**Background**

An operator surveys farms, quarries and river banks from the air. It owns its aircraft, flies them daily and pays for the repairs. Its multicopters cover too little ground on one battery, and its fixed-wing aircraft need a landing strip. It needs a battery-electric flying-wing drone that takes off and lands vertically and carries a small camera.

**Goals**

- Take off and land vertically, with at least 1.3 times its weight in thrust.
- Cruise at 16 m/s and fly for 24 minutes, two of them in hover.
- Carry a 0.1 kg camera unit that looks from straight ahead to 100 degrees down.
- Be rigged by one person in five minutes.
- Let motors, motor electronics and control actuators be changed without cutting or soldering a lead.
- Let the crew make the propulsion safe by hand, whatever the flight computer does.

**Constraints**

- Take-off mass at most 2.8 kg; span at most 1.4 m.
- Stowed in a case that takes nothing longer than 650 mm.
- Manoeuvre load 3 g. Flight in light drizzle.
- It uses the operator's packs: four lithium polymer cells, 14.8 V, 5.2 Ah, 150 x 48 x 31 mm, with an XT60 plug. Full-throttle propulsion power is 888 W.
- The camera unit has a neck 22 mm across with two M3 holes 14 mm apart.
- 300 aircraft a year, at a build cost of about 2,000 euros each, with camera and battery.
- The maker is a small-aircraft firm with printing, sheet cutting, routing, machining, laminating, painting and electronics assembly, and with suppliers for plastic and foam moulding, castings, extrusions and sheet metal.

# The design

### What hover and cruise ask for

At the 2.8 kg limit the weight is 27.5 N, so hover needs 1.3 x 27.5 = 36 N of thrust. A 3 g pull-up puts 2.8 x 9.81 x 3 / 2 = 41 N on each wing. The exposed wing's area centre lies at about y 307, so the moment at the wing locks (y 93) is 41 x 0.214 = 8.8 N m.

My design mass is 2,200 g. The pieces in their chosen materials add up to an estimated 2,525 g, so I use that for hover.

### Options weighed

| Choice | Taken | Alternative | Why it loses |
|---|---|---|---|
| Vertical flight | Tailsitter, two fixed propellers | Four lift rotors and a cruise motor | Five motor sets to buy and repair, with booms that drag in cruise |
| Wing break | Two plug-on wings | One-piece wing | 1.24 m long against a 650 mm case |
| Wing joint | Two tubes 163 mm apart | One tube | Thrust's 4.4 N m on a 38 mm socket gives 116 N, against 27 N between two tubes |
| Wing shell | Moulded rigid foam, carbon spars | Laminated skins | Hand work on 600 wings a year, against the cost aim |
| Speed controllers | In the nacelles | In the pod | Three heavy motor leads would cross each root; now two do |

### Lift from two propellers

Each propeller is a stock 10 x 6. At 12,500 rpm and a thrust coefficient of 0.084 it gives 0.084 x 1.225 x 208.3² x 0.254⁴ = 18.6 N, or 37.2 N for both.

It needs 0.25 N m. A 2812 motor of 1,100 rpm per volt makes 9.55 / 1,100 = 0.0087 N m per ampere, so 0.26 N m at 30 A. It drives directly, on two ball bearings. Two motors at 14.8 V and 30 A draw 888 W.

The shafts point 12 degrees up. With the balance point estimated at x 8, z 47.5, thrust passes 11 mm under it: 24.8 x 0.011 = 0.27 N m to trim in hover.

### Steering in the propeller wash

Each elevon spans y 177 to 533, so it covers the whole propeller disc (y 203 to 457). It moves 30 degrees up and 45 down; hover trim takes an estimated 20 of the latter.

At full thrust the wash reaches √(2 x 18.6 / (1.225 x 0.0507)) = 24.5 m/s, or 367 Pa. On the whole 356 x 40 mm surface that is 367 x 0.0142 x 0.02 = 0.10 N m. The servo stalls at 0.55 N m. Through an 18 mm arm and a 21 mm horn it gives 0.64 N m at neutral.

The elevon is a foam core between 0.5 mm plywood skins, which take the horn's load.

### Wings that come off

Two 7075-T6 tubes cross the pod: 12.7 x 0.7 in front, 9.525 x 1.5 behind. In a pull-up the two wings' bending balances inside the tubes, not in the shell. If one tube carried the whole 8.8 N m at its lock hole, the front one would see 8,800 / 58 = 150 MPa and the rear one 8,800 / 45 = 200 MPa. The alloy yields at about 500. A hole can triple the stress at its edge, so fatigue there under daily flights is still to be worked out.

The sockets are reamed 12.8 and 9.6, so nominal play is 0.1 mm or less. Two M3 screws a wing clamp the tubes. The root connector mates as the wing slides home. Its pod half floats 0.55 mm each way, so it carries no flight load.

### Pieces, materials and processes at 300 a year

| Pieces | Material | Process |
|---|---|---|
| Pod shells | ABS | Injection moulded, drilled, painted |
| Wings | Rigid foam | Moulded, drilled, painted |
| Elevon cores | Rigid foam | Routed, drilled, painted |
| Wing and elevon skins | Plywood | Laser cut, painted |
| Fins | Plywood | Routed, painted |
| Frames, trays, battery stops | Plywood | Laser cut |
| Ribs, nacelles, cowls, sleeves, lugs, servo frames, skid, tail fairing and drum, dorsal blade | PA12 | Nylon powder printed; nacelles and tail fairing painted |
| Joiners, cross dowels | Aluminium 7075-T6 | Sawn, drilled; dowels tapped |
| Motor plates | Aluminium 6061-T6 | Laser cut, anodised |
| Camera plate | Aluminium 5052-H32 | Laser cut |
| Hatch, horns, oval plates, servo covers | ABS | Laser cut; hatch painted |
| Pushrods | Stainless steel 304 | Wire bent |
| Power board | FR4 | Etched, placed |

Only the shells and wings pay for moulds. The shells are 2 mm thick with 1.5 degrees of draft on their walls, and 3 degrees at windows where the mould halves shut on each other. The wing's spar grooves, bays and pockets open downward, so they need no side cores; a plywood skin closes most of them. Printing saves the small, awkward pieces a mould each.

Motors, propellers, controllers, servos, hinges, carbon spars, camera unit, autopilot, receiver, radio and connectors are bought.

### Power and leads

The pack hangs under a tray and comes out through a 190 x 54 mm belly opening. Its plug isolates everything. The power board feeds each speed controller through a switch, and a latching button on the pod holds both switches off.

Each root connector has two 40 A contacts for 30 A, and five signal contacts. The controller's leads run in a channel ahead of the front spar, the servo's in one behind it. Controller, motor and servo each end in a plug. Cooling air enters round the camera's neck and leaves at the tail.

### Building and repairing it

1. Glue frames and trays into a cradle and fit the boards.
2. Bond the rear sleeve, cradle, lugs and front sleeve into the lower shell, pinning each joiner.
3. Fit the camera on four rubber dampers, then screw on the upper shell.
4. Build each wing from below; then fit controller, motor, cowl, servo, elevon and fin.
5. Slide on the wings, tighten four lock screws, and fit propellers and battery.

A motor comes off with its cowl's four screws, and the controller then slides out forward. The servo comes out under its cover.

### Check against the brief

| Target | Verdict |
|---|---|
| Thrust 1.3 x weight | Not shown yet: 37.2 / 27.5 = 1.35 at 2.8 kg for 5 seconds in any 30, and 36 / 27.5 = 1.3 otherwise, but the thrust coefficient is an estimate and the margin is under a tenth; thrust and current are still to be measured, and a shortfall needs another propeller |
| Vertical take-off and landing | Missed, as the aircraft topples on its tail drum; both are to be tested once the fins have feet |
| 16 m/s | To be tested; needs a lift coefficient of 27.5 / (157 x 0.25) = 0.70 on the exposed wings |
| 24 minutes | To be tested; 2 minutes at 520 W and 22 at 120 W, both estimates, use 61 of 77 Wh |
| 0.1 kg camera, 0 to 100 degrees | Met in flight; on the ground the camera must be parked level, since it reaches below the skids when it looks down |
| Rigging in five minutes | To be tested; four lock screws, two propeller nuts, the battery and its hatch |
| Changes without cutting or soldering | Met for motor, controller and servo, by plugs; missed for the motors' switches, as the power board's heavy leads are soldered and need plugs there |
| Safe by hand | Met: the button cuts both controllers' supply |
| 2.8 kg | Not shown yet: the pieces' estimated 2,525 g leave 275 g for leads, glue, paint and fin feet; the whole is to be weighed |
| Span 1.4 m | Met: 1,245 mm over the fin screws |
| Case 650 mm | Met in length: pod 576 mm, each wing under 600 along its span; a wing with its fin also needs about 420 mm of width |
| 3 g | To be tested for spars, ribs, bonds and foam; the joiners' nominal stress stays under yield by calculation, at 200 of 500 MPa, with the hole edges and fatigue open |
| Light drizzle | To be tested; the cooling openings are unsealed, so boards and controllers need a protective coating, not specified so far |
| Operator's pack and camera | Met: 155.5 mm between the stops and a 54 mm wide opening for the pack, an XT60 socket, and two M3 clearance holes 14 mm apart over a 31 mm hole for the neck |
| 888 W | Reached at the motors only for 5 seconds in any 30, 60 A in all; the electronics take the 60 A battery plug just over its rating at peak, so otherwise the motors get 58 A, or 858 W; the operator is still to be asked if that is enough |
| 2,000 euros | To be costed before release; two motor sets, foam wings and printed small pieces serve it |

Trade-offs and open points:

- On its tail drum the aircraft would topple at about 2 degrees. For take-off and landing, the fins must reach back past the drum as four feet, above and below the balance point; their stance, with the lean that the 12-degree shafts ask for, and the strength of fins, wings and wing joints at touchdown are to be worked out, and the feet cost case width.
- The estimated mass is 15% over my design mass.
- The motors' lean uses nearly half the down elevon in hover.
- With the electronics, peak current is about 62 A through a 60 A plug. The autopilot must therefore be set to allow full throttle for 5 seconds in any 30, and otherwise to hold the whole draw to 60 A. By the estimated coefficient, the motors' 58 A then still give 37.2 x 58 / 60 = 36 N, 1.3 times the weight at 2.8 kg. A heat test of the plug must still bear out both limits.
- The boards are reached only with the wings off.
- With equal plugs, as now drawn, left and right leads can be crossed at the power board. The left throttle's plug keeps its 2 poles and the left servo's its 3, but the right throttle's must get 4 and the right servo's 5. None fits a socket with fewer poles, so a wrong one always leaves another without a place. Controls are still checked before flight.
- Losing one motor in hover loses the aircraft. The autopilot must be set to stop the other one as soon as its gyros show a turn that it can't hold. A radius kept clear of people must still be worked out from hover height and drift.

All that is still to be tested, measured, specified, worked out or costed above holds up release, and so do the fin feet and the power board's new plugs, which the model below doesn't have yet.

design.py (build123d, millimetres) builds the pieces and their assembly, and ends with product, the parts list, where each made piece names the folder of its shop programs. Its other words: bodies: what moves as one, the first standing still; joins: how the copies of a body hold; joints: a tree, each at 0 in the pose drawn; loops: pins that close a linkage; cables: drawn only; order: each copy with the way it comes from, and how far; show: about six seconds of the product at work; bends: pressed aside as the other moves; yearly: how many are made in a year; spec: the ratings, loads, sizes and flows of such a product; drives: what moves each axis; tools: tool points with their payload; balances: it walks, flies, swims or balances. Part 1 of 3:

FILE: design.py
"""Twin-motor flying-wing VTOL drone. The airframe's datum: x forward, y along the left wing, z up from the keels of the fins."""

import math
from bisect import bisect
from functools import cache
from itertools import accumulate

from build123d import *


ALTITUDE = 38.4
DRAFT, WINDOW_DRAFT = 1.5, 3  # of walls; of windows, where the mould's halves shut on each other
GLUE, CUT_GAP = 0.1, 0.25  # bond line; room beside a laser-cut edge

# Pod. Rows: x, half width, bottom, top, and how full the lower half is (2 is an ellipse)
POD = [(-248, 40, 26, 112, 2.3), (-232, 49, 20, 118, 2.3), (-208, 56, 15, 122, 2.3), (-160, 63, 9, 126, 2.2), (-80, 67, 0, 129, 2.2), (0, 69, -3, 132, 2.2), (80, 69, -3, 133, 2.2),
       (150, 67, -2, 132, 2.3), (190, 64, 3, 128, 2.7), (213, 61, 12, 124, 3.1), (236, 56, 23, 117, 3), (265, 46, 32, 105, 2.7), (290, 30, 43, 90, 2.4), (302, 16, 53, 78, 2.2), (306, 3, 62, 68, 2)]
BACK_FULLNESS = 2.3
PARTING, BELLY, TAIL_X = 65, 6, -244
WALL = 2
LAP, LAP_GAP = 2.5, 0.3  # the lip that locates the upper shell
GATE_X, GATE = 40, (8, 2)  # the upper shell's edge gate lies under the wing root: width and height
GATE_RELIEF = (12, 4, 1)  # room in the wing root for its vestige: length, height and depth
LID_SCREWS, LID_Z, LID_LEAN = (-52, 115), 72, 4.7  # the upper shell's four screws lie under the wing roots
LUG, LUG_FOOT, LUG_WEB = (16, 7.6, 5), 20, 2.5  # length, depth and half height of a lug's boss; its foot reaches down into the lower shell
RECEIVER_X, RECEIVER_PITCH, RECEIVER_TOP = 245, (28, 22), 96  # the four screws on the nose
RECEIVER_SEAT = RECEIVER_TOP + WALL
RECEIVER_SIZE = (36, 30, 9)
PORT_X, PORT_FLOOR, PORT_SIZE = 216, 118, (13, 22, 13)  # recess of the service socket: length, rear and front width
SERVICE_SLOT = (5, 11)
PROBE_X, PROBE_Z, PROBE_SHANK, PROBE_D, PROBE_MAST, PROBE_LENGTH, NIPPLES = 40, 24, 7, 4, 20, 36, 4  # pitot-static probe, under the left wing root
LAMP_X, BUTTON_X, WELL_D, WELL_FLOOR, WELL_HOLE = 131, 100, 15, 129, 8.2
BLADE_X, BLADE_FOOT, BLADE_THICK = -71, 127, (7, 3)
BLADE = [(13, 0), (9, 6), (-11, 62), (-27, 62), (-27, 55), (-22, 50), (-12, 0)]  # side outline, from the middle of its foot
BLADE_PILOT = 8.5
BLADE_SCREWS, WHIP_LEAN, WHIP_D, WHIP_LENGTH = (5.5, -7), 19, 1.6, 46
HATCH_X, HATCH_SIZE, HATCH_THICK, HATCH_SCREWS = 60, (218, 61), 1.5, 206
OPENING_X, OPENING = 62, (190, 54)  # under the pack and its plug
LEDGE_TOP = BELLY + HATCH_THICK + WALL
CAMERA_X, CAMERA_Z, CAMERA_NECK, CAMERA_HOLE = 262, 19, 22, 31
CAMERA_HEAD = [(-8.5, -3.5), (0, -15), (17, -15), (27, -5), (27, 10), (22, 14), (-3.5, 8.5), (-8.5, 3.5)]  # side outline, from its tilt axis
CAMERA_WIDTH, TILT_BACK, TILT_BARREL = 32, 6, (18, 45)
TILT, TILT_AXLE, TILT_POST = 100, 8, 8  # from straight ahead to past straight down
DAMPERS, DAMPER_SEAT, DAMPER = [(x, y) for x in (-18, 13) for y in (-20, 20)], 55, 8
CAMERA_PLATE, CAMERA_SCREWS = 1.52, 14
DRUM_Z, DRUM_D, DRUM_END, DRUM_RIBS = 62, 54, -270, 16
DRUM_SCREWS = [(0, 24), (-22, -9), (22, -9)]  # all above the trays
FAIRING = [(-246, 23, -3), (-200, 22, -2), (-165, 18, 1), (-145, 13, 4)]  # x, half width, bottom
FAIRING_BOSS = 10  # from a screw's seat to the top of its boss
FAIRING_SCREWS, FAIRING_VENT = [(-168, 7), (-215, 12.5)], -192  # x and height of each screw's seat; x of the air hole
SKID, SKID_WIDTH, SKID_SCREWS = [(171, BELLY), (173, -3), (190, -3), (197, BELLY)], 10, [(176, 2), (187, 2)]  # as low as the tail's skid, and 7 under the camera, which parks level

# Cradle, battery and boards
PLY = 3
FRONT_FRAME_X, MIDDLE_FRAME_X, REAR_FRAME_X = 180, -38, -225  # rear faces
FRAME_RIM, FRAME_BAR = 9, (36, 52)
TRAY_Z, TRAY_WIDTH = 42.5, 68
DECK = TRAY_Z + PLY
MIDDLE_TAB, SIDE_TAB, SIDE_TAB_Y = 20, 12, 22
BATTERY_X, BATTERY = 80, (150, 48, 31)
BATTERY_PAD = 5.5  # a foam pad of 8, squeezed: it takes packs 2 longer or shorter
STOP, STOP_TAB = (30, 7), 18
BATTERY_REAR, BATTERY_FRONT = BATTERY_X - BATTERY[0] / 2, BATTERY_X + BATTERY[0] / 2
STOP_X = [BATTERY_FRONT + BATTERY_PAD + PLY / 2, BATTERY_REAR - PLY / 2]
CLIP, CLIP_WALL, POWER_CLIP, CAMERA_CLIP = (10, 11), 1.2, (4, 28.5), (140, -22)
STRAP_X, STRAP_WIDTH, STRAP_THICK = (48, 118), 16, 1.2
XT60_X, XT60, XT60_SCREWS, XT60_PITCH = -17.5, (8.2, 15.6), 25, 7.2  # Amass XT60E panel socket; it faces down through the hatch, with 23 of finger room at each side
AUTOPILOT_X, AUTOPILOT, GEL_PAD, GEL_PITCH = 18, (44, 44, 14), (10, 5), 30.5
AIRSPEED_X, AIRSPEED = 146, (24, 18, 8)
RADIO_X, RADIO = -182, (46, 32, 12)
BOARD_X, BOARD, BOARD_HOLES, SPACER = -104, (84, 64, 1.6), (76, 56), 10
BOARD_RADIUS, BOARD_SCREW_HOLE = 3, 3.2
VOLTS, MOTOR_AMPS = 14.8, 30  # at full throttle
BOARD_PLUGS = {"battery": (35, 0), "left power": (14, 25), "right power": (14, -25), "left signal": (-6, 28), "right signal": (-6, -28), "left servo": (-18, 28), "right servo": (-18, -28),
               "autopilot supply": (-37, 15), "autopilot pulses": (-37, 2), "camera": (-37, -9), "radio": (-37, -18), "stop": (29.5, 25.5)}
BATTERY_PADS, POWER_PADS, BATTERY_PAD_D, POWER_PAD_D = 14, 7.2, 4.4, 3  # pitch and size of the solder holes

# Wing. Rows: y, leading edge x and z, crest x and z, top at the hinge, trailing edge x and z
WING = [(30, 208, 54, 60, 122, 76, -240, 47), (60, 176, 52, 60, 102, 58, -226, 42), (75, 154, 50, 58, 91, 51, -218, 40), (93, 130, 47, 50, 81, 46, -210, 38),
        (110, 110, 45, 36, 74, 43.5, -205, 37), (130, 91, 43, 19, 68, 42, -201, 36), (150, 79, 42, 5, 64, 41.5, -200, 36), (170, 72, 41, -4, 62, 41.5, -200, 36),
        (334, 25, 40, -40, 56, 41.5, -200, 36), (630, -61, 38, -103, 48, 41.5, -200, 36)]
UNDERSIDE, NOSE_RUN, TRAILING_EDGE = 30, 0.12, 2.5  # the flat of the underside begins at that share of the chord
ROOT_GAP = 0.2
TIP, TOE = (-54, 619), 3  # the tip's face at the nose of the fin, and how it turns in toward the rear
SKIN = 0.5
SKIN_OUTLINE = [(83, 63), (83, 111), (52, 120), (5, 304), (-10, 304), (-10, 341), (-74, 617), (-149, 613), (-149, 58)]
SKIN_TOP = UNDERSIDE + SKIN
POCKET_FOOT = UNDERSIDE - 15  # the foam's pockets run out under the wing
FOAM_ROOF, FOAM_RIB = 4.2, 4.5  # what the bays leave of the foam
FRONT_BAYS, TIP_BAYS = [(99, 310, 6), (383, 469, 1)], (474, 585, 3)  # from and to along y, and how many: none spans more than 35 under a thumb
REAR_BAYS, REAR_BAY_X, ROOT_BAY = [(74, 270), (275, 469)], -141, (-82, 14, 74.5, 87)
LOCK_Y, LOCK_WELL, LOCK_LENGTH, LOCK_HOLE = 93, 7, 16, 3.2
JOINER_CHAMFER, JOINER_PIN, DOWEL_LENGTH = 0.4, (2, 16), 9  # spring pin ISO 8752
# Joiners: the bore is reamed in the root rib and drilled in the shell; socket: from and to along y, and its outside; foot: x and z of what is bonded to the shell
FRONT_JOINER = dict(x=68, z=54.5, d=12.7, wall=0.7, reach=106, bore=12.8, dowel=11.112, socket=(69.1, 107, 17), seat=66, foot=(5, 84, 38, 64))
REAR_JOINER = dict(x=-95, z=36.5, d=9.525, wall=1.5, reach=148, bore=9.6, dowel=6.35, socket=(83, 109, 14.4), seat=50, foot=(-108, -82, 25, 50))
JOINERS = (FRONT_JOINER, REAR_JOINER)
SLEEVE_WALL, SLEEVE_FOOT, SLEEVE_GUSSET = 1.2, 1.5, 42
MAIN_SPAR, MAIN_TUBE = (99, 470), (11.7, 9.7)  # from and to along y
FRONT_SPAR, SPAR_ROOT, SPAR_SWEEP, SPAR_LENGTH, SPAR_SADDLE = (8, 6), (31, 88, 35), 12.5, 533, (11, 20)
CHANNEL_AHEAD, CHANNEL_D, CHANNEL_Z, SERVO_CHANNEL_D, SERVO_CHANNEL_X = 14, 10, 40, 5, -74
PLUG_X, PLUG_Z, SOCKET_FACE = 34, 51, 65.5  # root connector
DSUB_FLANGE, DSUB_SCREWS, DSUB_MATED, DSUB_PITCH = (39.1, 12.5, 0.9), 33.3, 6.35, 13.7  # D-sub 7W2 in shell size A, IEC 60807-3
DSUB_NOSE, DSUB_MOUTH, DSUB_BACK, DSUB_CUPS = (24.7, 7.9, 6), (25.25, 8.35, 5.9), (27, 10.7, 4.5), 15
FLOAT, FLOAT_NECK, FLOAT_STAND, BUSH_HIGH = 0.55, 3.1, 5, 6.5  # the socket floats on two bushes, ten times as far as a wing moves on its joiners
PLUG_FACE, SOCKET_SEAT, PLUG_WINDOW = SOCKET_FACE + DSUB_MATED, SOCKET_FACE - DSUB_FLANGE[2] - FLOAT_STAND, (42, 15)
RIB_WEB, RIB_TOP = 3, 50
RIB_BEAM, RIB_FLANGE, RIB_WINDOW = (12, 61), (12, 2), (23, 12)  # the rib's deep front end: where it begins, and its top; its flanges; the way of the leads
LEAD_BAY = (116, 56)  # outer end and top of the hollow behind the plug
TIP_RIB, TIP_RIB_X = (72, 24, 10.5), -57

# Fin, from the nose of the tip
FIN = [(2, 38), (-52, -2), (-154, 3), (-172, 16), (-172, 27), (-163, 36), (-179, 140), (-195, 158), (-197, 184), (-129, 185)]
FIN_THICK, FIN_CORNER, FIN_WASHER = 3, 2, 0.5
FIN_SCREWS, FIN_SCREW_Z, FIN_SLOTS = (-32, -82), 36.5, (8, 14)

# Elevon and its drive
HINGE_X, HINGE_Z, HINGE_GAP = -160, 39.7, 1
THROW_UP, THROW_DOWN = 30, 45  # in hover about 20 down trims out the lean of the motors
ELEVON_Y, ELEVON_SPAN, ELEVON_CHORD, END_GAP, CUT_X = 355, 356, 40, 1.5, -130
END_CUTS, CUT_WALL = [ELEVON_Y + end * (ELEVON_SPAN + END_GAP) / 2 for end in (1, -1)], 3  # the end cuts along y
ELEVON_NOSE, ELEVON_KEEL = (0.7, 1.8), (10, 9)  # both ends of the core's bevel: behind the hinge, and under the upper face
GAP_SEAL = (8, 4, 0.1)  # ahead of the hinge, behind it, and its thickness
SEAL_BAND, SEAL_LEAN = 5, 1.2  # the width of its adhesive, and the wing's slope there against the elevon's face
HINGE_POINTS, KNUCKLE, HINGE_LEG, HINGE_DIP = (-156, -52, 52, 156), (3.4, 5), (2.5, 16), 13
NOTCH, CORE_NOTCH = (2.8, 6, 1.5), 4.8  # depth, width and corner, round each knuckle; its depth in the elevon's core
HORN_Y, OVAL_BACK, OVAL, OVAL_THICK = 369, 18, (15, 40), 1
HORN, HORN_THICK, HORN_TANG, HORN_SLOT = 21, 2, 10, 2.4
HORN_FOOT, HORN_SHOULDER = 19, 2.2  # the length that is bonded in the foam, and how far under the upper face it ends
SERVO_X, SERVO, SERVO_OFFSET, SERVO_LUGS, ARM = -70, (30, 30, 10), 8, 37, 18
SERVO_Z, SERVO_FACE = HINGE_Z - HORN + ARM, HORN_Y - 5
SERVO_BAY, SERVO_BAY_AT, SERVO_BAY_TOP, COVER_SCREWS, COVER_THICK = (46, 62), (SERVO_X + SERVO_OFFSET, 347), 42.5, (39, 55), 1
SERVO_LUG_Y, ARM_SLOT, ARM_SLOT_AHEAD = 352, (29, 4), 4
SERVO_SOCKET, SERVO_SOCKET_AT = (4, 10, 11), (-60, 327)  # thickness, width and length
SERVO_LUG, SPLINE = 1.5, 6  # output spline of 25 teeth
ROD_D, ROD_HOLE, ROD_BEND, ROD_ASIDE, ROD_LEG = 2, 2.1, 3, 3.6, 7.5  # hard-drawn wire
ROD_LENGTH = SERVO_X - HINGE_X

# Propeller drive, along the thrust line from the face of the cowl
THRUST_AT, BLADE_ANGLE = (52, 330, 46), 45
UPTHRUST = 12
COWL_DEPTH, MOTOR_PLATE, PLATE_TOP = 5.5, 2.66, 21.5
FIREWALL = -COWL_DEPTH - MOTOR_PLATE
NACELLE = [(-77, 9, 9, 20), (-71, 15, 6.5, 22.5), (-63, 20, 1.5, 24.5), (-50, 22, -7, 26), (-36, 22.5, -15, 27), (-21, 22.5, -22.5, 27.5), (FIREWALL, 22.5, -27.5, 27.5)]  # along, half width, bottom, top
NACELLE_WALL, NACELLE_SEAT, NACELLE_END = 1.2, 47, -33
COWL_TAB = [(-1, 11, 21.7, 26.5), (FIREWALL, 12.5, 21.7, 28.5), (-32, 1.2, 24, 27.5)]  # along, half width, bottom, top
COWL_SCREWS, VENT, VENT_Z = (33, 30), (11, 4), -22
MOTOR_D, MOTOR_H, MOTOR_BASE, MOTOR_BOLTS, STATOR, SHAFT, STUD = 34, 28, 4, 19, (28, 12), 5, 17  # outrunner 2812, four M3 on a 19 circle
MOTOR_TUBE, MOTOR_BEARING, MOTOR_BEARINGS = 12.4, (10, 4), (1.5, 17)  # two MR105ZZ and where they stand
LEAD_WINDOW, LEAD_WINDOW_R, LEAD_SLIT = (10, 5.5), 13.5, 3
MOTOR_HOLES = [(i * MOTOR_BOLTS / 8 ** 0.5, j * MOTOR_BOLTS / 8 ** 0.5) for i in (1, -1) for j in (1, -1)]
CONTROLLER, CONTROLLER_AT = (36, 18, 8), (-32, 4)
CONTROLLER_SOCKET, MOTOR_SOCKET, MOTOR_SOCKET_AT = (8, 18, 11), (7.5, 19, 12), -4  # for 3.5 mm bullets: thickness, width and length
PLUG_NOSE, PLUG_GRIP, SOCKET_WALL = 6.8, 8, 0.9
PROP_D, PROP_PITCH, PROP_HUB, PROP_CAMBER = 254, 152, (15, 8), 0.04
PROP_BLADE = [(5, 8, 5), (16, 9, 4), (27, 15, 3.2), (40, 19, 2.8), (60, 17.5, 2.3), (85, 14, 1.8), (108, 10, 1.4), (PROP_D / 2, 6.5, 1)]  # radius, chord, thickness

# Fasteners
INSERT, INSERT_HOLE = 4, 6.5  # length of a heat-set insert, depth of its hole
CLEAR = {2: 2.4, 2.2: 2.6, 2.5: 2.9, 3: 3.4}
PILOT = 1.8  # for the 2.2 tapping screws

SIDES = (1, -1)  # left, right
AIR = Pos(0, 0, ALTITUDE)
ALONG_Y = Rot(-90, 0, 0)
ALONG_X = Rot(0, 90, 0)
FLIP = Rot(180, 0, 0)
ON_BASE, UNDER_BASE = (Align.CENTER, Align.CENTER, Align.MIN), (Align.CENTER, Align.CENTER, Align.MAX)
UPRIGHT = Plane.YZ.location  # a flat piece stood across the pod


def sin(degrees):
    return math.sin(math.radians(degrees))


def cos(degrees):
    return math.cos(math.radians(degrees))


def tan(degrees):
    return math.tan(math.radians(degrees))


def grid(size, centre=(0, 0)):
    return [(centre[0] + i * size[0] / 2, centre[1] + j * size[1] / 2) for i in SIDES for j in SIDES]


def thrust_line(side=1):
    """x along the propeller shaft, from the face of the cowl."""
    return Pos(THRUST_AT[0], side * THRUST_AT[1], THRUST_AT[2]) * Rot(0, -UPTHRUST, 0)


def wing_tip(side=1):
    """x forward along the tip's face."""
    return Pos(TIP[0], side * TIP[1], 0) * Rot(0, 0, side * TOE)


def spar_line(side=1, ahead=0, z=SPAR_ROOT[2]):
    """z outward along the front spar, or along a line ahead of it."""
    return Pos(SPAR_ROOT[0] + ahead, side * SPAR_ROOT[1], z) * Rot(0, 0, side * SPAR_SWEEP) * Rot(-side * 90, 0, 0)


def outward(side):
    """z toward the wing tip."""
    return Rot(-side * 90, 0, 0)


def on_root(side, y, end=0):
    """At the middle of a root connector, or at its front (1) or rear (-1) screw."""
    return Pos(PLUG_X + end * DSUB_SCREWS / 2, side * y, PLUG_Z) * outward(side)


def other_hand(shape):
    with BuildPart() as piece:
        add(shape.mirror(Plane.XZ))
    return piece.part


# ---------------------------------------------------------------- outer bodies

def even(rows, count):
    """Rows at even steps, on curves that pass through the given ones and never overshoot them."""
    steps = [math.hypot(b[0] - a[0], max(abs(v - u) for u, v in zip(a[1:], b[1:]))) for a, b in zip(rows, rows[1:])]
    rates = [[(v - u) / h for u, v in zip(a, b)] for a, b, h in zip(rows, rows[1:], steps)]
    slopes = [rates[0], *([2 * p * q / (p + q) if p * q > 0 else 0 for p, q in zip(a, b)] for a, b in zip(rates, rates[1:])), rates[-1]]
    out = []
    for i in range(count):
        s, k = i * sum(steps) / (count - 1), 0
        while k < len(steps) - 1 and s > steps[k]:
            s, k = s - steps[k], k + 1
        t, h = s / steps[k], steps[k]
        out.append(tuple((1 + 2 * t) * (1 - t) ** 2 * a + t * (1 - t) ** 2 * h * p + t * t * (3 - 2 * t) * b + t * t * (t - 1) * h * q
                         for a, b, p, q in zip(rows[k], rows[k + 1], slopes[k], slopes[k + 1])))
    return out


def inward(rows, wall):
    """Rows (x, half width, bottom, top) of the surface that lies a wall's thickness inside."""
    out = []
    for k, (x, half, bottom, top, *rest) in enumerate(rows):
        a, b = rows[max(k - 1, 0)], rows[min(k + 1, len(rows) - 1)]
        leans = [math.atan2(way * (a[i] - b[i]), b[0] - a[0]) for i, way in ((1, 1), (2, -1), (3, 1))]
        back = wall * math.sin(sum(leans) / 3)
        side, under, over = ((wall - back * math.sin(lean)) / math.cos(lean) for lean in leans)
        out.append((x - back, half - side, bottom + under, top - over, *rest))
    return out


def arch(x, half, level, high, fullness, past=0):
    """Half a section across x, from the level of its widest line. It leans in by the draft, and may run on past that level."""
    lean = min(tan(DRAFT) * abs(high), 0.3 * half)
    turns = [k * 180 / 400 for k in range(401)]
    rise = [abs(sin(t)) ** (2 / fullness) if 0 < t < 180 else 0 for t in turns]
    fine = [Vector(x, (half - lean * r) * math.copysign(abs(cos(t)) ** (2 / fullness), cos(t)), level + high * r) for t, r in zip(turns, rise)]
    run = [0, *accumulate((b - a).length for a, b in zip(fine, fine[1:]))]
    spots = [(bisect(run, s := run[-1] * k / 12) - 1, s) for k in range(1, 12)]
    points = [fine[0], *(fine[i] + (fine[i + 1] - fine[i]) * ((s - run[i]) / (run[i + 1] - run[i])) for i, s in spots), fine[-1]]
    ways = [Vector(0, -lean, end * high).normalized() * (run[-1] / 12) for end in (1, -1)]
    marks = list(range(13))
    if past:
        points, marks = [points[0] - ways[0] * past, *points, points[-1] + ways[1] * past], [-past, *marks, 12 + past]
    return Edge.make_spline(points, ways, parameters=marks, scale=False)


@cache
def pod_rows(wall=0):
    return inward(even(POD, 44), wall)


def pod_row(x, wall):
    """The pod's sizes at x."""
    rows = pod_rows(wall)
    k = bisect([row[0] for row in rows], x)
    share = (x - rows[k - 1][0]) / (rows[k][0] - rows[k - 1][0])
    return [u + (v - u) * share for u, v in zip(rows[k - 1][1:], rows[k][1:])]


def pod_side(x, z):
    """Half the pod's width at a point."""
    half, bottom, top, fullness = pod_row(x, 0)
    crown, fullness = (top, BACK_FULLNESS) if z > PARTING else (bottom, fullness)
    rise = (z - PARTING) / (crown - PARTING)
    return (half - abs(z - PARTING) * tan(DRAFT)) * (1 - rise ** fullness) ** (1 / fullness)


def probe_place():
    """On the lower shell's skin, with z pointing out."""
    slope = math.degrees(math.atan(pod_side(PROBE_X, PROBE_Z + 0.5) - pod_side(PROBE_X, PROBE_Z - 0.5)))
    return Pos(PROBE_X, pod_side(PROBE_X, PROBE_Z), PROBE_Z) * Rot(-90 - slope, 0, 0)


def lug_place(x, side):
    """On the upper shell's skin at one of its screws, with y pointing out."""
    taper = math.degrees(math.atan(pod_side(x + 0.5, LID_Z) - pod_side(x - 0.5, LID_Z)))
    return Pos(x, side * pod_side(x, LID_Z), LID_Z) * Rot(0, 0, 90 - side * (90 - taper))


LID_SCREW = Rot(LID_LEAN, 0, 0) * ALONG_Y  # z along the screw, from a lug's place


def lid_screws():
    return [lug_place(x, side) * LID_SCREW for side in SIDES for x in LID_SCREWS]


def pod_arch(side, x, half, bottom, top, fullness, past=0):
    return arch(x, half, PARTING, (top if side > 0 else bottom) - PARTING, BACK_FULLNESS if side > 0 else fullness, past)


def pod_section(*row):
    return Wire([pod_arch(side, *row) for side in SIDES])


@cache
def pod_body(wall):
    return Solid.make_loft([pod_section(*row) for row in pod_rows(wall)])


@cache
def pod_half(side, wall):
    """The pod above (1) or below (-1) the parting, running on a little past it."""
    wires = []
    for row in pod_rows(wall):
        curve = pod_arch(side, *row, past=1)
        wires.append(Wire([curve, Edge.make_line(curve @ 1, curve @ 0)]))
    return Solid.make_loft(wires)


def pod_outline(x, wall):
    """The section at x, laid flat, for what fits inside the shells."""
    return Face(Plane.YZ.offset(x).to_local_coords(pod_section(x, *pod_row(x, wall))))


def pod_plan(wall, low, high):
    """A slab with the pod's outline at the parting."""
    rows = pod_rows(wall)
    left, right = ([Vector(x, side * half, low) for x, half, *_ in rows] for side in SIDES)
    rim = Edge.make_spline(left + right[::-1])
    return Solid.extrude(Face(Wire([rim, Edge.make_line(right[0], left[0])])), (0, 0, high - low))


def wing_section(y, nose, nose_z, crest, crest_z, hinge_z, tail, tail_z):
    """A reflexed section with a flat underside."""
    def curve(*points):
        return Edge.make_bezier(*((x, y, z) for x, z in points))

    kink, flat, rise, drop = HINGE_X - 2, nose - NOSE_RUN * (nose - tail), crest_z - nose_z, nose_z - UNDERSIDE
    back, fall = crest - kink, (hinge_z - tail_z - TRAILING_EDGE / 2) / (HINGE_X - tail)
    kink_z, upper, lower = hinge_z - 2 * fall, (tail, tail_z + TRAILING_EDGE / 2), (tail, tail_z - TRAILING_EDGE / 2)
    return Wire([curve((nose, nose_z), (nose - 0.05 * rise, nose_z + 0.5 * rise), (crest + 0.55 * (nose - crest), crest_z), (crest, crest_z)),
                 curve((crest, crest_z), (crest - 0.4 * back, crest_z), (kink + 0.3 * back, kink_z + 0.3 * back * fall), (kink, kink_z)),
                 curve((kink, kink_z), upper), curve(upper, lower), curve(lower, (kink, UNDERSIDE)), curve((kink, UNDERSIDE), (flat, UNDERSIDE)),
                 curve((flat, UNDERSIDE), (flat + 0.55 * (nose - flat), UNDERSIDE), (nose - 0.05 * drop, nose_z - 0.6 * drop), (nose, nose_z))])


@cache
def wing_rows():
    return even(WING, 40)


@cache
def wing_body():
    return Solid.make_loft([wing_section(*row) for row in wing_rows()])


def nacelle_outline(half, bottom, top):
    """An octagon with round corners."""
    high = top - bottom
    corners = [(0.5 * half, bottom), (half, bottom + 0.21 * high), (half, top - 0.21 * high), (0.62 * half, top)]
    with BuildSketch() as outline:
        Polygon(*corners, *((-y, z) for y, z in corners[::-1]), align=None)
        fillet(outline.vertices(), min(0.5 * half, 0.22 * high))
    return outline.face()


@cache
def nacelle_body(wall):
    rows = inward(even(NACELLE, 10), wall)
    if wall:
        rows = [*rows[1:-1], (FIREWALL + 1, *rows[-1][1:])]
    return Solid.make_loft([(Plane.YZ.offset(x) * nacelle_outline(*size)).outer_wire() for x, *size in rows])


def drafted(outline, start, end, at=(0, 0), draft=DRAFT):
    """An outline at height start, widening toward height end: a pocket, pad or pin of a mould."""
    with BuildPart() as solid:
        extrude(Pos(*at, start) * outline, abs(end - start), dir=(0, 0, math.copysign(1, end - start)), taper=-draft)
    return solid.solid()


def pin(d, start, end, at=(0, 0), draft=DRAFT):
    """The same, round."""
    plane = Plane((*at, start), x_dir=(3, 4, 0), z_dir=(0, 0, end - start))
    return Solid.make_cone(d / 2, d / 2 + abs(end - start) * tan(draft), abs(end - start), plane) if draft else Solid.make_cylinder(d / 2, abs(end - start), plane)


def rounded(length, width, radius):
    with BuildSketch() as outline:
        RectangleRounded(length, width, radius)
    return outline.face()


def polygon(corners, radius=0, grown=0):
    with BuildSketch() as outline:
        Polygon(*corners, align=None)
        if radius:
            fillet(outline.vertices(), radius)
        if grown:
            offset(amount=grown)
    return outline.face()


def groove(d, length, place):
    """A round-topped groove, open below, from place along its z. Its walls and its ends have draft."""
    start, way = place.position, Plane(place).z_dir
    plane, r, deep = Plane(start, x_dir=Vector(0, 0, 1).cross(way), z_dir=way), d / 2, 30
    with BuildPart() as solid:
        with BuildSketch(plane.offset(-1)):
            with BuildLine():
                top = CenterArc((0, 0), r, DRAFT, 180 - 2 * DRAFT)
                Polyline(top @ 1, (-r - deep * tan(DRAFT), -deep), (r + deep * tan(DRAFT), -deep), top @ 0)
            make_face()
        extrude(amount=length + 2)
        for at, out in ((start, -way), (start + way * length, way)):
            split(bisect_by=Plane(at + Vector(0, 0, r), z_dir=out + Vector(0, 0, tan(DRAFT))), keep=Keep.BOTTOM)
    return solid.solid()


# ---------------------------------------------------------------- pod

@cache
def shell_outside(side):
    with BuildPart() as half:
        add(pod_half(side, 0))
        split(bisect_by=Plane((0, 0, PARTING), z_dir=(0, 0, side)))
        split(bisect_by=Plane((TAIL_X, 0, PARTING), z_dir=(1, 0, -side * tan(DRAFT))))
        if side < 0:
            split(bisect_by=Plane.XY.offset(BELLY))  # flat of the belly
    return half.solid()


def blade_foot(grown):
    return Pos((BLADE[0][0] + BLADE[-1][0]) / 2, 0) * rounded(BLADE[0][0] - BLADE[-1][0] + 2 * grown, BLADE_THICK[0] + 2 * grown, BLADE_THICK[0] / 2 + grown - 0.5)


def port_outline(grown):
    length, rear, front = PORT_SIZE
    return polygon([(-length / 2, -rear / 2), (length / 2, -front / 2), (length / 2, front / 2), (-length / 2, rear / 2)], 2.5, grown)


@cache
def upper_room():
    """The hollow of the upper shell, less the pads under its recesses."""
    top = 140
    with BuildPart() as room:
        add(pod_half(1, WALL))
        add([pin(WELL_D + 2 * WALL, WELL_FLOOR - WALL, top, (x, 0)) for x in (LAMP_X, BUTTON_X)], mode=Mode.SUBTRACT)
        add(drafted(port_outline(WALL), PORT_FLOOR - WALL, top, (PORT_X, 0)), mode=Mode.SUBTRACT)
        add(drafted(blade_foot(WALL), BLADE_FOOT - WALL, top, (BLADE_X, 0)), mode=Mode.SUBTRACT)
        add([pin(7.4, RECEIVER_TOP, top, at, 0.7) for at in grid(RECEIVER_PITCH, (RECEIVER_X, 0))], mode=Mode.SUBTRACT)
        add(pod_plan((WALL - LAP_GAP) / 2, PARTING - 1, PARTING + LAP + LAP_GAP))  # rebate of the lap
    return room.solid()


@cache
def upper_recesses():
    top, cuts = 140, []
    for x in (LAMP_X, BUTTON_X):
        cuts += [pin(WELL_D, WELL_FLOOR, top, (x, 0)), pin(WELL_HOLE, WELL_FLOOR - WALL - 1, WELL_FLOOR + 1, (x, 0), 0)]
    cuts += [drafted(port_outline(0), PORT_FLOOR, top, (PORT_X, 0)), drafted(rounded(*SERVICE_SLOT, 2), PORT_FLOOR - WALL - 1, PORT_FLOOR + 1, (PORT_X, 0))]
    cuts += [drafted(blade_foot(0.2), BLADE_FOOT, top, (BLADE_X, 0))]
    cuts += [pin(d, BLADE_FOOT - WALL - 1, BLADE_FOOT + 1, (BLADE_X + x, 0), 0) for x, d in ((0, 3.4), *((x, CLEAR[2.2]) for x in BLADE_SCREWS))]
    for at in grid(RECEIVER_PITCH, (RECEIVER_X, 0)):
        cuts += [pin(4.2, RECEIVER_SEAT, top, at, 0.7), pin(CLEAR[2], RECEIVER_TOP - 1, RECEIVER_SEAT + 1, at, 0)]
    return cuts


def make_upper_shell():
    """The lid over all boards and plugs; it lifts off once the wings are drawn."""
    with BuildPart() as shell:
        add(shell_outside(1))
        add(upper_room(), mode=Mode.SUBTRACT)
        add(upper_recesses(), mode=Mode.SUBTRACT)
        with Locations(*lid_screws()):
            Cylinder(CLEAR[3] / 2, 3 * WALL, mode=Mode.SUBTRACT)
    return shell.part


def make_lid_lug():
    """Bonded inside the lower shell, it stands up behind the upper one and takes its screw."""
    length, depth, high = LUG
    home = Plane.YZ * Pos(-pod_side(LID_SCREWS[0], LID_Z), -LID_Z)
    with BuildPart() as lug:
        extrude(home * pod_outline(LID_SCREWS[0], WALL + GLUE), length / 2, both=True)
        with Locations((0, -WALL - depth, high)):
            Box(length, 2 * depth, high + LUG_FOOT, align=(Align.CENTER, Align.MIN, Align.MAX), mode=Mode.INTERSECT)
        with Locations((0, -WALL - LUG_WEB, -high)):
            Box(length, depth, LUG_FOOT, align=(Align.CENTER, Align.MAX, Align.MAX), mode=Mode.SUBTRACT)
        with Locations(LID_SCREW):
            Hole(2, WALL + GLUE + INSERT_HOLE)
    return lug.part


def damper_places():
    return [(CAMERA_X + x, y) for x, y in DAMPERS]


def hatch_screws():
    return [(HATCH_X + end * HATCH_SCREWS / 2, 0) for end in SIDES]


@cache
def lower_outside():
    with BuildPart() as half:
        add(shell_outside(-1))
        with BuildPart() as lip:
            add(pod_plan((WALL + LAP_GAP) / 2, PARTING, PARTING + LAP))
            split(bisect_by=Plane.YZ.offset(TAIL_X + 1))
            split(bisect_by=Plane.YZ.offset(POD[-1][0] - 9), keep=Keep.BOTTOM)
    return half.solid()


@cache
def lower_room():
    """The hollow of the lower shell, less its ledge and bosses."""
    with BuildPart() as room:
        add(pod_half(-1, WALL))
        split(bisect_by=Plane.XY.offset(BELLY + WALL))
        add(drafted(rounded(HATCH_SIZE[0] + 2 * WALL, HATCH_SIZE[1] + 2 * WALL, 12), LEDGE_TOP, 0, (HATCH_X, 0)), mode=Mode.SUBTRACT)
        add([pin(7.6, BELLY + HATCH_THICK + INSERT_HOLE + 1.5, 0, at) for at in hatch_screws()], mode=Mode.SUBTRACT)
        add([pin(7.4, DAMPER_SEAT, 10, at, 0.7) for at in damper_places()], mode=Mode.SUBTRACT)
        add([pin(5, z + FAIRING_BOSS, -5, (x, 0)) for x, z in FAIRING_SCREWS + SKID_SCREWS], mode=Mode.SUBTRACT)
    return room.solid()


@cache
def damper_holes():
    holes = [pin(3.9, DAMPER_SEAT - INSERT_HOLE, DAMPER_SEAT + 1, at, 0.6) for at in damper_places()]
    return holes + [pin(3.2, pod_row(x, WALL)[1] + 4, DAMPER_SEAT - 1, (x, y), 0.6) for x, y in damper_places()]


@cache
def lower_recesses():
    cuts = [drafted(rounded(HATCH_SIZE[0] + 0.6, HATCH_SIZE[1] + 0.6, 10), BELLY + HATCH_THICK, 0, (HATCH_X, 0)), drafted(rounded(*OPENING, 4), BELLY + 6, BELLY, (OPENING_X, 0), WINDOW_DRAFT)]
    cuts += [pin(4, BELLY + HATCH_THICK + INSERT_HOLE, BELLY, at, 0) for at in hatch_screws()]
    cuts += [pin(CAMERA_HOLE, 50, 10, (CAMERA_X, 0), WINDOW_DRAFT), drafted(rounded(26, 16, 6), 22, 0, (FAIRING_VENT, 0), WINDOW_DRAFT)]
    cuts += [pin(PILOT - 0.1, z + FAIRING_BOSS + 1, -5, (x, 0), 0.6) for x, z in FAIRING_SCREWS + SKID_SCREWS]
    return cuts


def plug_windows():
    """The root sockets look out through these, clear of the shell all round."""
    window = drafted(rounded(*PLUG_WINDOW, 2), SOCKET_SEAT, 2 * SOCKET_SEAT)
    return [Pos(PLUG_X, 0, PLUG_Z) * outward(side) * window for side in SIDES]


def make_lower_shell():
    with BuildPart() as shell:
        add(lower_outside())
        add(lower_room(), mode=Mode.SUBTRACT)
        add(lower_recesses() + damper_holes() + plug_windows(), mode=Mode.SUBTRACT)
        for joiner in JOINERS:
            with Locations(along_span(joiner["x"], 0, joiner["z"])):
                Cylinder(joiner["bore"] / 2, 160, mode=Mode.SUBTRACT)
        with Locations(probe_place()):
            Cylinder((PROBE_SHANK + GLUE) / 2, 3 * WALL, mode=Mode.SUBTRACT)
    return shell.part


def make_chin_skid():
    """With the tail's skid it carries the aircraft on the ground, and keeps the camera off it."""
    with BuildPart() as skid:
        with BuildSketch(Plane.XZ) as side:
            Polygon(*SKID, align=None)
            fillet(side.vertices().group_by(Axis.Y)[0], 2)
        extrude(amount=SKID_WIDTH / 2, both=True)
        with Locations(*(Pos(x, 0, z - 20) * FLIP for x, z in SKID_SCREWS)):
            CounterBoreHole(CLEAR[2.2] / 2, 2.5, 20)
    return skid.part


def sleeve_blank(joiner):
    """A tube across the pod, with a gusset and a foot at each end; they are trimmed to the shell last."""
    (rear, front, low, high), x, z = joiner["foot"], joiner["x"], joiner["z"]
    with BuildPart() as blank:
        with Locations(((rear + front) / 2, 0, (low + high) / 2)):
            Box(front - rear, 160, high - low)
        add(pod_half(-1, WALL + GLUE + SLEEVE_FOOT), mode=Mode.SUBTRACT)
        with Locations(along_span(x, 0, z)):
            Cylinder(joiner["d"] / 2 + GLUE + SLEEVE_WALL, 160)
        with BuildSketch(Plane.YZ.offset(x)):
            Polygon((SLEEVE_GUSSET, z), (pod_side(x, low) - WALL - SLEEVE_FOOT, low + 1), (80, low + 1), (80, z), align=None)
            mirror(about=Plane.YZ)
        extrude(amount=SLEEVE_WALL, both=True)
        with Locations(Pos(x, 0, z) * ALONG_X):
            Cylinder(3, JOINER_PIN[1])  # bosses of the pin
    return blank.part


def sleeve_holes(joiner):
    middle = Pos(joiner["x"], 0, joiner["z"])
    return [middle * ALONG_Y * pin(joiner["d"] + 2 * GLUE, -90, 90, draft=0), middle * ALONG_X * pin(JOINER_PIN[0], -20, 20, draft=0)]


def make_front_sleeve():
    """Spreads the front joiner's load over the shell's flanks, and carries the two root sockets."""
    length, high = PLUG_WINDOW
    with BuildPart() as sleeve:
        add(sleeve_blank(FRONT_JOINER))
        for side in SIDES:
            with BuildSketch(Plane(Pos(PLUG_X, side * (SOCKET_SEAT - WALL), PLUG_Z) * outward(side))):
                RectangleRounded(length + 2 * SLEEVE_FOOT, high + 2 * SLEEVE_FOOT, 2 + SLEEVE_FOOT)
                RectangleRounded(DSUB_PITCH + 9, 9, 4, mode=Mode.SUBTRACT)  # for the contacts
            extrude(amount=20)
            with Locations((PLUG_X + length / 2, side * (SOCKET_SEAT - WALL / 2), PLUG_Z)):  # ties the socket's box to the tube
                Box(FRONT_JOINER["x"] - PLUG_X - length / 2, WALL, high - 1, align=(Align.MIN, Align.CENTER, Align.CENTER))
            with Locations(*(on_root(side, SOCKET_SEAT, end) for end in SIDES)):
                Cylinder(2.7, 8, align=UNDER_BASE)
                Hole(PILOT / 2, 8)
        add(pod_half(-1, WALL + GLUE), mode=Mode.INTERSECT)
        add(sleeve_holes(FRONT_JOINER) + plug_windows(), mode=Mode.SUBTRACT)
    return sleeve.part


def make_rear_sleeve():
    """Spreads the rear joiner's load over the shell's flanks. It is open above, where the avionics tray passes 1.2 over the joiner."""
    with BuildPart() as sleeve:
        add(sleeve_blank(REAR_JOINER))
        add(pod_half(-1, WALL + GLUE), mode=Mode.INTERSECT)
        add(sleeve_holes(REAR_JOINER), mode=Mode.SUBTRACT)
        with Locations((REAR_JOINER["x"], 0, REAR_JOINER["z"] + 3.2)):
            Box(20, TRAY_WIDTH + 4, 10, align=ON_BASE, mode=Mode.SUBTRACT)
    return sleeve.part


def make_belly_hatch():
    with BuildPart() as hatch:
        with BuildSketch():
            RectangleRounded(*HATCH_SIZE, 10)
            with GridLocations(HATCH_SCREWS, 0, 2, 1):
                Circle(CLEAR[3] / 2, mode=Mode.SUBTRACT)
        extrude(amount=HATCH_THICK)
    return hatch.part


def make_dorsal_blade():
    foot, tip = BLADE_THICK
    high = BLADE[2][1]
    with BuildPart() as blade:
        for z, front, rear, thick in ((0, BLADE[0][0], BLADE[-1][0], foot), (BLADE[1][1], BLADE[1][0] + 1, -13, foot), (BLADE[5][1], -7, BLADE[5][0], tip + 0.8),
                                      (BLADE[4][1], -8.5, BLADE[4][0], tip + 0.4), (high, BLADE[2][0], BLADE[3][0], tip)):
            with BuildSketch(Plane.XY.offset(z)):
                with Locations(((front + rear) / 2, 0)):
                    Ellipse((front - rear) / 2, thick / 2)
        loft(ruled=True)
        with Locations(Rot(0, -WHIP_LEAN, 0)):  # bore for the whip
            Cylinder(WHIP_D / 2 + 0.15, 2 * WHIP_LENGTH, mode=Mode.SUBTRACT)
        with Locations(*((x, 0) for x in BLADE_SCREWS)):
            Hole(PILOT / 2, BLADE_PILOT)
    return blade.part


def make_tail_drum():
    """Air outlet and tail bumper; its origin is the middle of the face that lies on the rear frame."""
    rim, length, wall = TAIL_X + 2 - REAR_FRAME_X, REAR_FRAME_X - DRUM_END, 1.2
    liner, bore = (Plane.YZ * Pos(0, -DRUM_Z) * pod_outline(TAIL_X + 2, WALL + gap) for gap in (0.4, 0.4 + wall))
    with BuildPart() as drum:
        extrude(liner, -rim, dir=(-1, 0, 0))
        extrude(Pos(-wall, 0, 0) * bore, -rim, dir=(-1, 0, 0), mode=Mode.SUBTRACT)
        with BuildSketch():
            Polygon((0, DRUM_D / 2), (3 - length, DRUM_D / 2), (-length, DRUM_D / 2 - 3), (-length, DRUM_D / 2 - 7), (1.5 - length, DRUM_D / 2 - 8.5), (1.5 - length, 0), (3 - length, 0),
                    (3 - length, DRUM_D / 2 - 3), (5 - length, DRUM_D / 2 - wall), (0, DRUM_D / 2 - wall), align=None)
        revolve(axis=Axis.X)
        with BuildSketch(Plane.YZ.offset(-wall)):
            with PolarLocations(DRUM_D / 2 + 0.8, DRUM_RIBS):
                Rectangle(3.2, 2)
        extrude(amount=5 + wall - length)
        with BuildSketch(Plane.YZ.offset(-12)):  # air slots between the ribs
            with PolarLocations(DRUM_D / 2 - 0.6, DRUM_RIBS, 180 / DRUM_RIBS):
                Rectangle(3, 4.5)
        extrude(amount=20 - length, mode=Mode.SUBTRACT)
        with BuildSketch(Plane.YZ):
            with Locations(*DRUM_SCREWS):
                Circle(4)
        extrude(amount=-INSERT_HOLE - 1.5)
        with BuildSketch(Plane.YZ):
            with Locations(*DRUM_SCREWS):
                Circle(2)
        extrude(amount=-INSERT_HOLE, mode=Mode.SUBTRACT)
        with BuildSketch(Plane.YZ):
            Circle(17)
        extrude(amount=-wall, mode=Mode.SUBTRACT)
    return drum.part


def fairing_body(wall):
    wires = []
    for x, half, bottom in even(FAIRING, 8):
        curve = arch(min(x, FAIRING[-1][0] - wall) - (x == FAIRING[0][0]) * wall, half - wall, 38, bottom + wall - 38, 2.4)
        wires.append(Wire([curve, Edge.make_line(curve @ 1, curve @ 0)]))
    return Solid.make_loft(wires)


def make_tail_fairing():
    """Skid under the tail, open to the rear for the cooling air."""
    with BuildPart() as fairing:
        add(fairing_body(0))
        with BuildPart(mode=Mode.SUBTRACT):
            add(fairing_body(1.5))
            add([pin(8, -12, 30, (x, 0), 0) for x, z in FAIRING_SCREWS], mode=Mode.SUBTRACT)
        split(bisect_by=Plane((-228, 0, FAIRING[0][2]), z_dir=(cos(22), 0, sin(22))))
        add(pod_body(-0.05), mode=Mode.SUBTRACT)
        with Locations(*(Pos(x, 0, z - 20) * FLIP for x, z in FAIRING_SCREWS)):  # screwed on from below
            CounterBoreHole(CLEAR[2.2] / 2, 2.5, 20)
    return fairing.part


# ---------------------------------------------------------------- wing

def nacelle_seat(grown):
    """The notch of the leading edge, seen from above."""
    half = NACELLE_SEAT / 2 + grown
    with BuildSketch() as outline:
        with BuildLine():
            end = ThreePointArc((NACELLE_END - grown + half, half), (NACELLE_END - grown, 0), (NACELLE_END - grown + half, -half))
            Polyline(end @ 1, (80, -half), (80, half), end @ 0)
        make_face()
    return outline.face()


def skin_seat():
    return Solid.extrude(Pos(0, 0, SKIN_TOP) * polygon([(x, 40 if y < 70 else y + 8 * (y > 600)) for x, y in SKIN_OUTLINE], 3, 0.6), (0, 0, -10))


def along_span(x, y, z):
    return Pos(x, y, z) * ALONG_Y


def wing_bays():
    """Hollows between and behind the spars, which follow the upper surface. A spur of foam under each of the elevon's end cuts keeps the rain out of them."""
    def behind_spar(y):
        return SPAR_ROOT[0] - (y - SPAR_ROOT[1]) * tan(SPAR_SWEEP) - FRONT_SPAR[0] / 2 - FOAM_RIB

    def between_ribs(start, end, count):
        pitch = (end - start + FOAM_RIB) / count
        return [(start + k * pitch, start + (k + 1) * pitch - FOAM_RIB) for k in range(count)]

    ahead, behind = (REAR_JOINER["x"] + way * (MAIN_TUBE[0] / 2 + FOAM_RIB) for way in SIDES)
    plans = [[(ahead, a), (behind_spar(a), a), (behind_spar(b), b), (ahead, b)] for row in FRONT_BAYS for a, b in between_ribs(*row)]
    plans += [[(REAR_BAY_X, a), (behind - 1, a), (behind - 1, b), (REAR_BAY_X, b)] for a, b in REAR_BAYS]
    plans += [[(REAR_BAY_X, a), (behind_spar(a), a), (behind_spar(b), b), (REAR_BAY_X, b)] for a, b in between_ribs(*TIP_BAYS)]
    plans += [[(x0, y0), (x1, y0), (x1, y1), (x0, y1)] for x0, x1, y0, y1 in [ROOT_BAY]]
    roof = Pos(0, 0, -FOAM_ROOF) * wing_body()
    spurs = [drafted(rounded(2 * (CUT_X + CUT_WALL - REAR_BAY_X), END_GAP + 2 * CUT_WALL, CUT_WALL), 26, 61, (REAR_BAY_X, y), 0.8) for y in END_CUTS]
    return [roof.intersect(drafted(polygon(plan, 4), 60 if plan[0][1] > 200 else 90, 27, draft=0.8).cut(*spurs))[0] for plan in plans]


@cache
def wing_notches():
    """What passes through the foam from below: the elevon's bay, the nacelle's seat and the face of the tip."""
    inner, outer = ELEVON_Y - ELEVON_SPAN / 2 - END_GAP, ELEVON_Y + ELEVON_SPAN / 2 + END_GAP
    edge = HINGE_X + HINGE_GAP / 2
    cuts = [drafted(polygon([(edge, inner), (edge, outer), (-215, outer), (-215, inner)]), 43, POCKET_FOOT)]  # bay of the elevon
    cuts += [drafted(rounded(2 * NOTCH[0], NOTCH[1], 1), 44, POCKET_FOOT, (HINGE_X, ELEVON_Y + y)) for y in HINGE_POINTS]
    cuts += [drafted(nacelle_seat(GLUE), 58, POCKET_FOOT, (0, THRUST_AT[1]), 1)]
    cuts += [wing_tip() * Pos(-80, 0, 50) * Rot(-0.6, 0, 0) * Solid.make_box(240, 40, 60, Plane((-120, 0, -45)))]  # face of the tip
    return cuts


@cache
def wing_pockets():
    """All that is sunk into the foam from below."""
    cuts = [skin_seat(), wing_tip() * drafted(rounded(TIP_RIB[0] + 2 * GLUE, 2 * TIP_RIB[1] + 2 * GLUE, 1), SKIN_TOP + TIP_RIB[2], POCKET_FOOT, (TIP_RIB_X, 0))]
    cuts += [drafted(rounded(SERVO_BAY[0] + 2 * GLUE, SERVO_BAY[1] + 2 * GLUE, 3.5), SERVO_BAY_TOP, POCKET_FOOT, SERVO_BAY_AT)]
    web, beam = LOCK_Y + RIB_WEB / 2 + GLUE, RIB_BEAM[0] - 1
    for rear, front, start, end, top in ((REAR_JOINER["x"], beam + 5, web - RIB_WEB - 2 * GLUE, web, RIB_TOP), (beam, FRONT_JOINER["x"] - 4, 50, web, RIB_BEAM[1] + GLUE),
                                         (beam + 0.5, PLUG_X + 15, LOCK_Y - 5, *LEAD_BAY)):  # the root rib's web, its front end with the plug, and the leads
        cuts += [drafted(rounded(front - rear, end - start, 1), top, POCKET_FOOT, ((rear + front) / 2, (start + end) / 2))]
    for joiner in JOINERS:
        start, end, outside = joiner["socket"]
        cuts += [groove(outside + 2 * GLUE, end + 0.3 - 50, along_span(joiner["x"], 50, joiner["z"])), pin(9.3, joiner["seat"], POCKET_FOOT, (joiner["x"], LOCK_Y))]
    cuts += [groove(MAIN_TUBE[0] + 2 * GLUE, MAIN_SPAR[1] + 0.5 - MAIN_SPAR[0], along_span(REAR_JOINER["x"], MAIN_SPAR[0], REAR_JOINER["z"]))]
    cuts += [groove(FRONT_SPAR[0] + 2 * GLUE, SPAR_LENGTH + 2, spar_line() * Pos(0, 0, -1))]
    cuts += [groove(CHANNEL_D, 212, spar_line(1, CHANNEL_AHEAD, CHANNEL_Z) * Pos(0, 0, 20))]
    cuts += [groove(SERVO_CHANNEL_D, SERVO_BAY_AT[1] - 25 - LEAD_BAY[0], along_span(SERVO_CHANNEL_X, LEAD_BAY[0], SERVO_Z - 1))]
    return cuts + wing_bays()


@cache
def wing_marks():
    """What is sunk into the foam from above: the wells of the lock screws, and the elevon's end cuts, which run on ahead of the hinge."""
    cuts = [pin(LOCK_WELL, joiner["seat"] - 1, 110, (joiner["x"], LOCK_Y), 0.7) for joiner in JOINERS]
    for y in END_CUTS:
        cuts += [drafted(rounded(CUT_X - HINGE_X + 2, END_GAP - 0.3, 0.4), 38.5, 55, ((CUT_X + HINGE_X - 2) / 2, y), 0.7)]
    return cuts


def wing_saddle():
    """What the root lies on: the pod, with room for the heads of the upper shell's screws and for the vestige of its gate."""
    length, high, deep = GATE_RELIEF
    heads = [along_span(x, pod_side(x, LID_Z), LID_Z) * pin(7, 2.4, -4) for x in LID_SCREWS]
    gate = along_span(GATE_X, pod_side(GATE_X, PARTING) + ROOT_GAP, PARTING + GATE[1] / 2) * drafted(rounded(length, high, 1), deep, -4)
    return [pod_body(-ROOT_GAP), *heads, gate]


def hinge_legs(way):
    """Where each hinge point's leg goes into the wing (1) or the elevon (-1), from the middle of the hinge line."""
    return [Pos(0, y, 0) * Rot(0, way * (90 + HINGE_DIP), 0) for y in HINGE_POINTS]


@cache
def make_left_wing():
    with BuildPart() as wing:
        add(wing_body())
        for cut in wing_saddle() + wing_notches() + wing_pockets() + wing_marks():
            add(cut, mode=Mode.SUBTRACT)
        with Locations(*(Pos(HINGE_X, ELEVON_Y, HINGE_Z) * leg for leg in hinge_legs(1))):
            Cylinder(HINGE_LEG[0] / 2 + GLUE / 2, HINGE_LEG[1] + 1, align=ON_BASE, mode=Mode.SUBTRACT)
    return wing.part


def make_right_wing():
    return other_hand(make_left_wing())

def cowl_tab(grown):
    rows = [(x - grown * (x < FIREWALL), half + grown, bottom - grown, top + 10 * grown) for x, half, bottom, top in COWL_TAB]
    return Solid.make_loft([Wire.make_polygon([(x, -half, bottom), (x, half, bottom), (x, half, top), (x, -half, top)]) for x, half, bottom, top in rows], ruled=True)


@cache
def make_left_nacelle():
    """Fairing and motor bearer; its origin is the face of the cowl, with x along the shaft."""
    home = thrust_line().inverse()
    with BuildPart() as nacelle:
        add(home * wing_body().intersect(Solid.extrude(Pos(0, THRUST_AT[1], 0) * nacelle_seat(0), (0, 0, 80)))[0])
        add(nacelle_body(0))
        with BuildPart(mode=Mode.SUBTRACT):
            add(nacelle_body(NACELLE_WALL))
            with BuildSketch(Plane.YZ.offset(FIREWALL + 2)):  # bosses for the inserts, tied to the side walls
                with GridLocations(COWL_SCREWS[0] + 8, COWL_SCREWS[1], 2, 2):
                    SlotCenterToCenter(8, 7)
            extrude(amount=-2 - INSERT_HOLE - 1.2, mode=Mode.SUBTRACT)
            with Locations((CONTROLLER_AT[0] - CONTROLLER_SOCKET[2], 0, CONTROLLER_AT[1])):  # shelf and guides: the speed controller slides along them into its socket
                Box(CONTROLLER[0], NACELLE_SEAT, NACELLE_WALL, align=UNDER_BASE, mode=Mode.SUBTRACT)
                with Locations(*((CONTROLLER[0] / 4, side * (CONTROLLER[1] / 2 + 0.3 + NACELLE_WALL / 2)) for side in SIDES)):
                    Box(CONTROLLER[0] / 2, NACELLE_WALL, 3, align=ON_BASE, mode=Mode.SUBTRACT)
        with BuildSketch(Plane.YZ.offset(FIREWALL)):
            with GridLocations(*COWL_SCREWS, 2, 2):
                Circle(3.5 / 2)
        extrude(amount=-INSERT_HOLE, mode=Mode.SUBTRACT)
        add(cowl_tab(0.3), mode=Mode.SUBTRACT)
        add([home * skin_seat(), home * groove(FRONT_SPAR[0] + 2 * GLUE, SPAR_LENGTH, spar_line())], mode=Mode.SUBTRACT)
        with Locations(home * spar_line(1, CHANNEL_AHEAD, CHANNEL_Z) * Pos(0, 0, 224)):  # way of the leads
            Cylinder(CHANNEL_D / 2, 20, mode=Mode.SUBTRACT)
        with Locations((-42, 0, -12)):  # air outlet
            Cylinder(5, 16, mode=Mode.SUBTRACT)
    return nacelle.part


def make_right_nacelle():
    return other_hand(make_left_nacelle())


def make_motor_cowl():
    half, bottom, top = NACELLE[-1][1:]
    outline = nacelle_outline(half, bottom, top)
    with BuildPart() as cowl:
        loft([Plane.YZ.offset(-3) * outline, Plane.YZ * nacelle_outline(half - 1.8, bottom + 2, top - 3)], ruled=True)
        extrude(Plane.YZ.offset(-3) * outline, -3 - FIREWALL, dir=(-1, 0, 0))
        with Locations((-COWL_DEPTH, 0, PLATE_TOP + CUT_GAP)):  # room of the motor plate
            Box(10, 60, 60, align=(Align.MAX, Align.CENTER, Align.MAX), mode=Mode.SUBTRACT)
        add(cowl_tab(0))
        with BuildSketch(Plane.YZ):
            Circle(MOTOR_D / 2 + 1)
            with Locations((0, VENT_Z)):
                SlotOverall(*VENT)
        extrude(amount=-COWL_DEPTH, mode=Mode.SUBTRACT)
        with Locations(Plane.YZ):
            with GridLocations(*COWL_SCREWS, 2, 2):
                CounterBoreHole(CLEAR[2.5] / 2, 2.5, 3, COWL_DEPTH)
    return cowl.part


def make_fin():
    with BuildPart() as fin:
        with BuildSketch() as side:
            Polygon(*FIN[::-1], align=None)
            fillet(side.vertices(), FIN_CORNER)
            for x, length in zip(FIN_SCREWS, FIN_SLOTS):
                with Locations((x, FIN_SCREW_Z)):
                    SlotOverall(length, CLEAR[3], mode=Mode.SUBTRACT)
        extrude(amount=FIN_THICK / 2, both=True)
    return fin.part


HINGE_TOP, TAIL, TAIL_Z = WING[-1][5:]
ELEVON_SLOPE = math.degrees(math.atan((HINGE_TOP - TAIL_Z - TRAILING_EDGE / 2) / (HINGE_X - TAIL)))
ELEVON_FACE = Pos(0, 0, HINGE_TOP - HINGE_Z) * Rot(0, -ELEVON_SLOPE, 0)  # its upper face, from the hinge line
ELEVON = [(-ELEVON_NOSE[0], -SKIN), (-ELEVON_CHORD, -SKIN), (-ELEVON_CHORD, SKIN - TRAILING_EDGE), (-ELEVON_KEEL[0], -ELEVON_KEEL[1]), (-ELEVON_NOSE[0], -ELEVON_NOSE[1])]  # the core's section
ELEVON_TAPER = math.degrees(math.atan((ELEVON_KEEL[1] + SKIN - TRAILING_EDGE) / (ELEVON_CHORD - ELEVON_KEEL[0])))
ELEVON_UNDERSIDE = Pos(-ELEVON_KEEL[0], 0, -ELEVON_KEEL[1]) * Rot(0, ELEVON_TAPER, 0)  # the core's lower face, from the upper face
HORN_AT = (-OVAL_BACK, HORN_Y - ELEVON_Y)


def knuckle_notches(depth):
    with BuildSketch() as notches:
        with Locations(*((0, y) for y in HINGE_POINTS)):
            RectangleRounded(2 * depth, NOTCH[1] + 1, NOTCH[2])
    return notches.sketch


@cache
def make_left_elevon():
    """The foam core between two skins. Its origin is on the upper face, over the middle of the hinge line."""
    with BuildPart() as elevon:
        with BuildSketch(Plane.XZ):
            Polygon(*ELEVON, align=None)
        extrude(amount=ELEVON_SPAN / 2, both=True)
        with BuildSketch():
            with Locations(HORN_AT):
                Ellipse(OVAL[0] / 2 + GLUE, OVAL[1] / 2 + GLUE)
        extrude(amount=-OVAL_THICK, mode=Mode.SUBTRACT)
        with BuildSketch():  # slot for the horn and notches for the knuckles
            with Locations(HORN_AT):
                SlotCenterToCenter(HORN_TANG, HORN_SLOT)
            add(knuckle_notches(CORE_NOTCH))
        extrude(amount=-15, mode=Mode.SUBTRACT)
        with BuildSketch(Plane.XY.offset(-HORN_SHOULDER)):  # for the horn's foot
            with Locations(HORN_AT):
                SlotCenterToCenter(HORN_FOOT, HORN_SLOT)
        extrude(amount=-15, mode=Mode.SUBTRACT)
        with Locations(*(ELEVON_FACE.inverse() * leg for leg in hinge_legs(-1))):
            Cylinder(HINGE_LEG[0] / 2 + GLUE / 2, HINGE_LEG[1] + 1, align=ON_BASE, mode=Mode.SUBTRACT)
    return elevon.part


def make_right_elevon():
    return other_hand(make_left_elevon())


def make_upper_elevon_skin():
    """Covers the hinges' legs and frames the oval plate; turned over, it serves the other side."""
    with BuildPart() as skin:
        with BuildSketch():
            with Locations((-ELEVON_NOSE[0], 0)):
                Rectangle(ELEVON_CHORD - ELEVON_NOSE[0], ELEVON_SPAN, align=(Align.MAX, Align.CENTER))
            with Locations(HORN_AT):
                Ellipse(OVAL[0] / 2 + GLUE, OVAL[1] / 2 + GLUE, mode=Mode.SUBTRACT)
            add(knuckle_notches(NOTCH[0] + 0.3), mode=Mode.SUBTRACT)
        extrude(amount=SKIN / 2, both=True)
    return skin.part


def make_lower_elevon_skin():
    """The horn is bonded in its slot. Its origin is the middle of its front edge."""
    with BuildPart() as skin:
        with BuildSketch():
            Rectangle(ELEVON_CHORD - ELEVON_KEEL[0] + SKIN, ELEVON_SPAN, align=(Align.MAX, Align.CENTER))
            with Locations((0, HORN_AT[1])):
                Rectangle(2 * (OVAL_BACK + HORN_FOOT / 2 - ELEVON_KEEL[0] + 1), HORN_THICK + 2 * GLUE, mode=Mode.SUBTRACT)
        extrude(amount=SKIN / 2, both=True)
    return skin.part


def make_gap_seal():
    """Only its front band is stuck to the wing. The rest bends freely over the hinge, rides on the elevon and leaves one fine line."""
    ahead, behind, thick = GAP_SEAL
    with BuildPart() as seal:
        with Locations(((ahead - behind) / 2, 0)):
            Box(ahead + behind, ELEVON_SPAN, thick, align=ON_BASE)
        with Locations((ahead - SEAL_BAND / 2, 0)):
            Box(SEAL_BAND, ELEVON_SPAN, GLUE / 2, align=UNDER_BASE)
    return seal.part


def make_oval_plate():
    with BuildPart() as plate:
        with BuildSketch():
            Ellipse(OVAL[0] / 2, OVAL[1] / 2)
        extrude(amount=OVAL_THICK)
    return plate.part
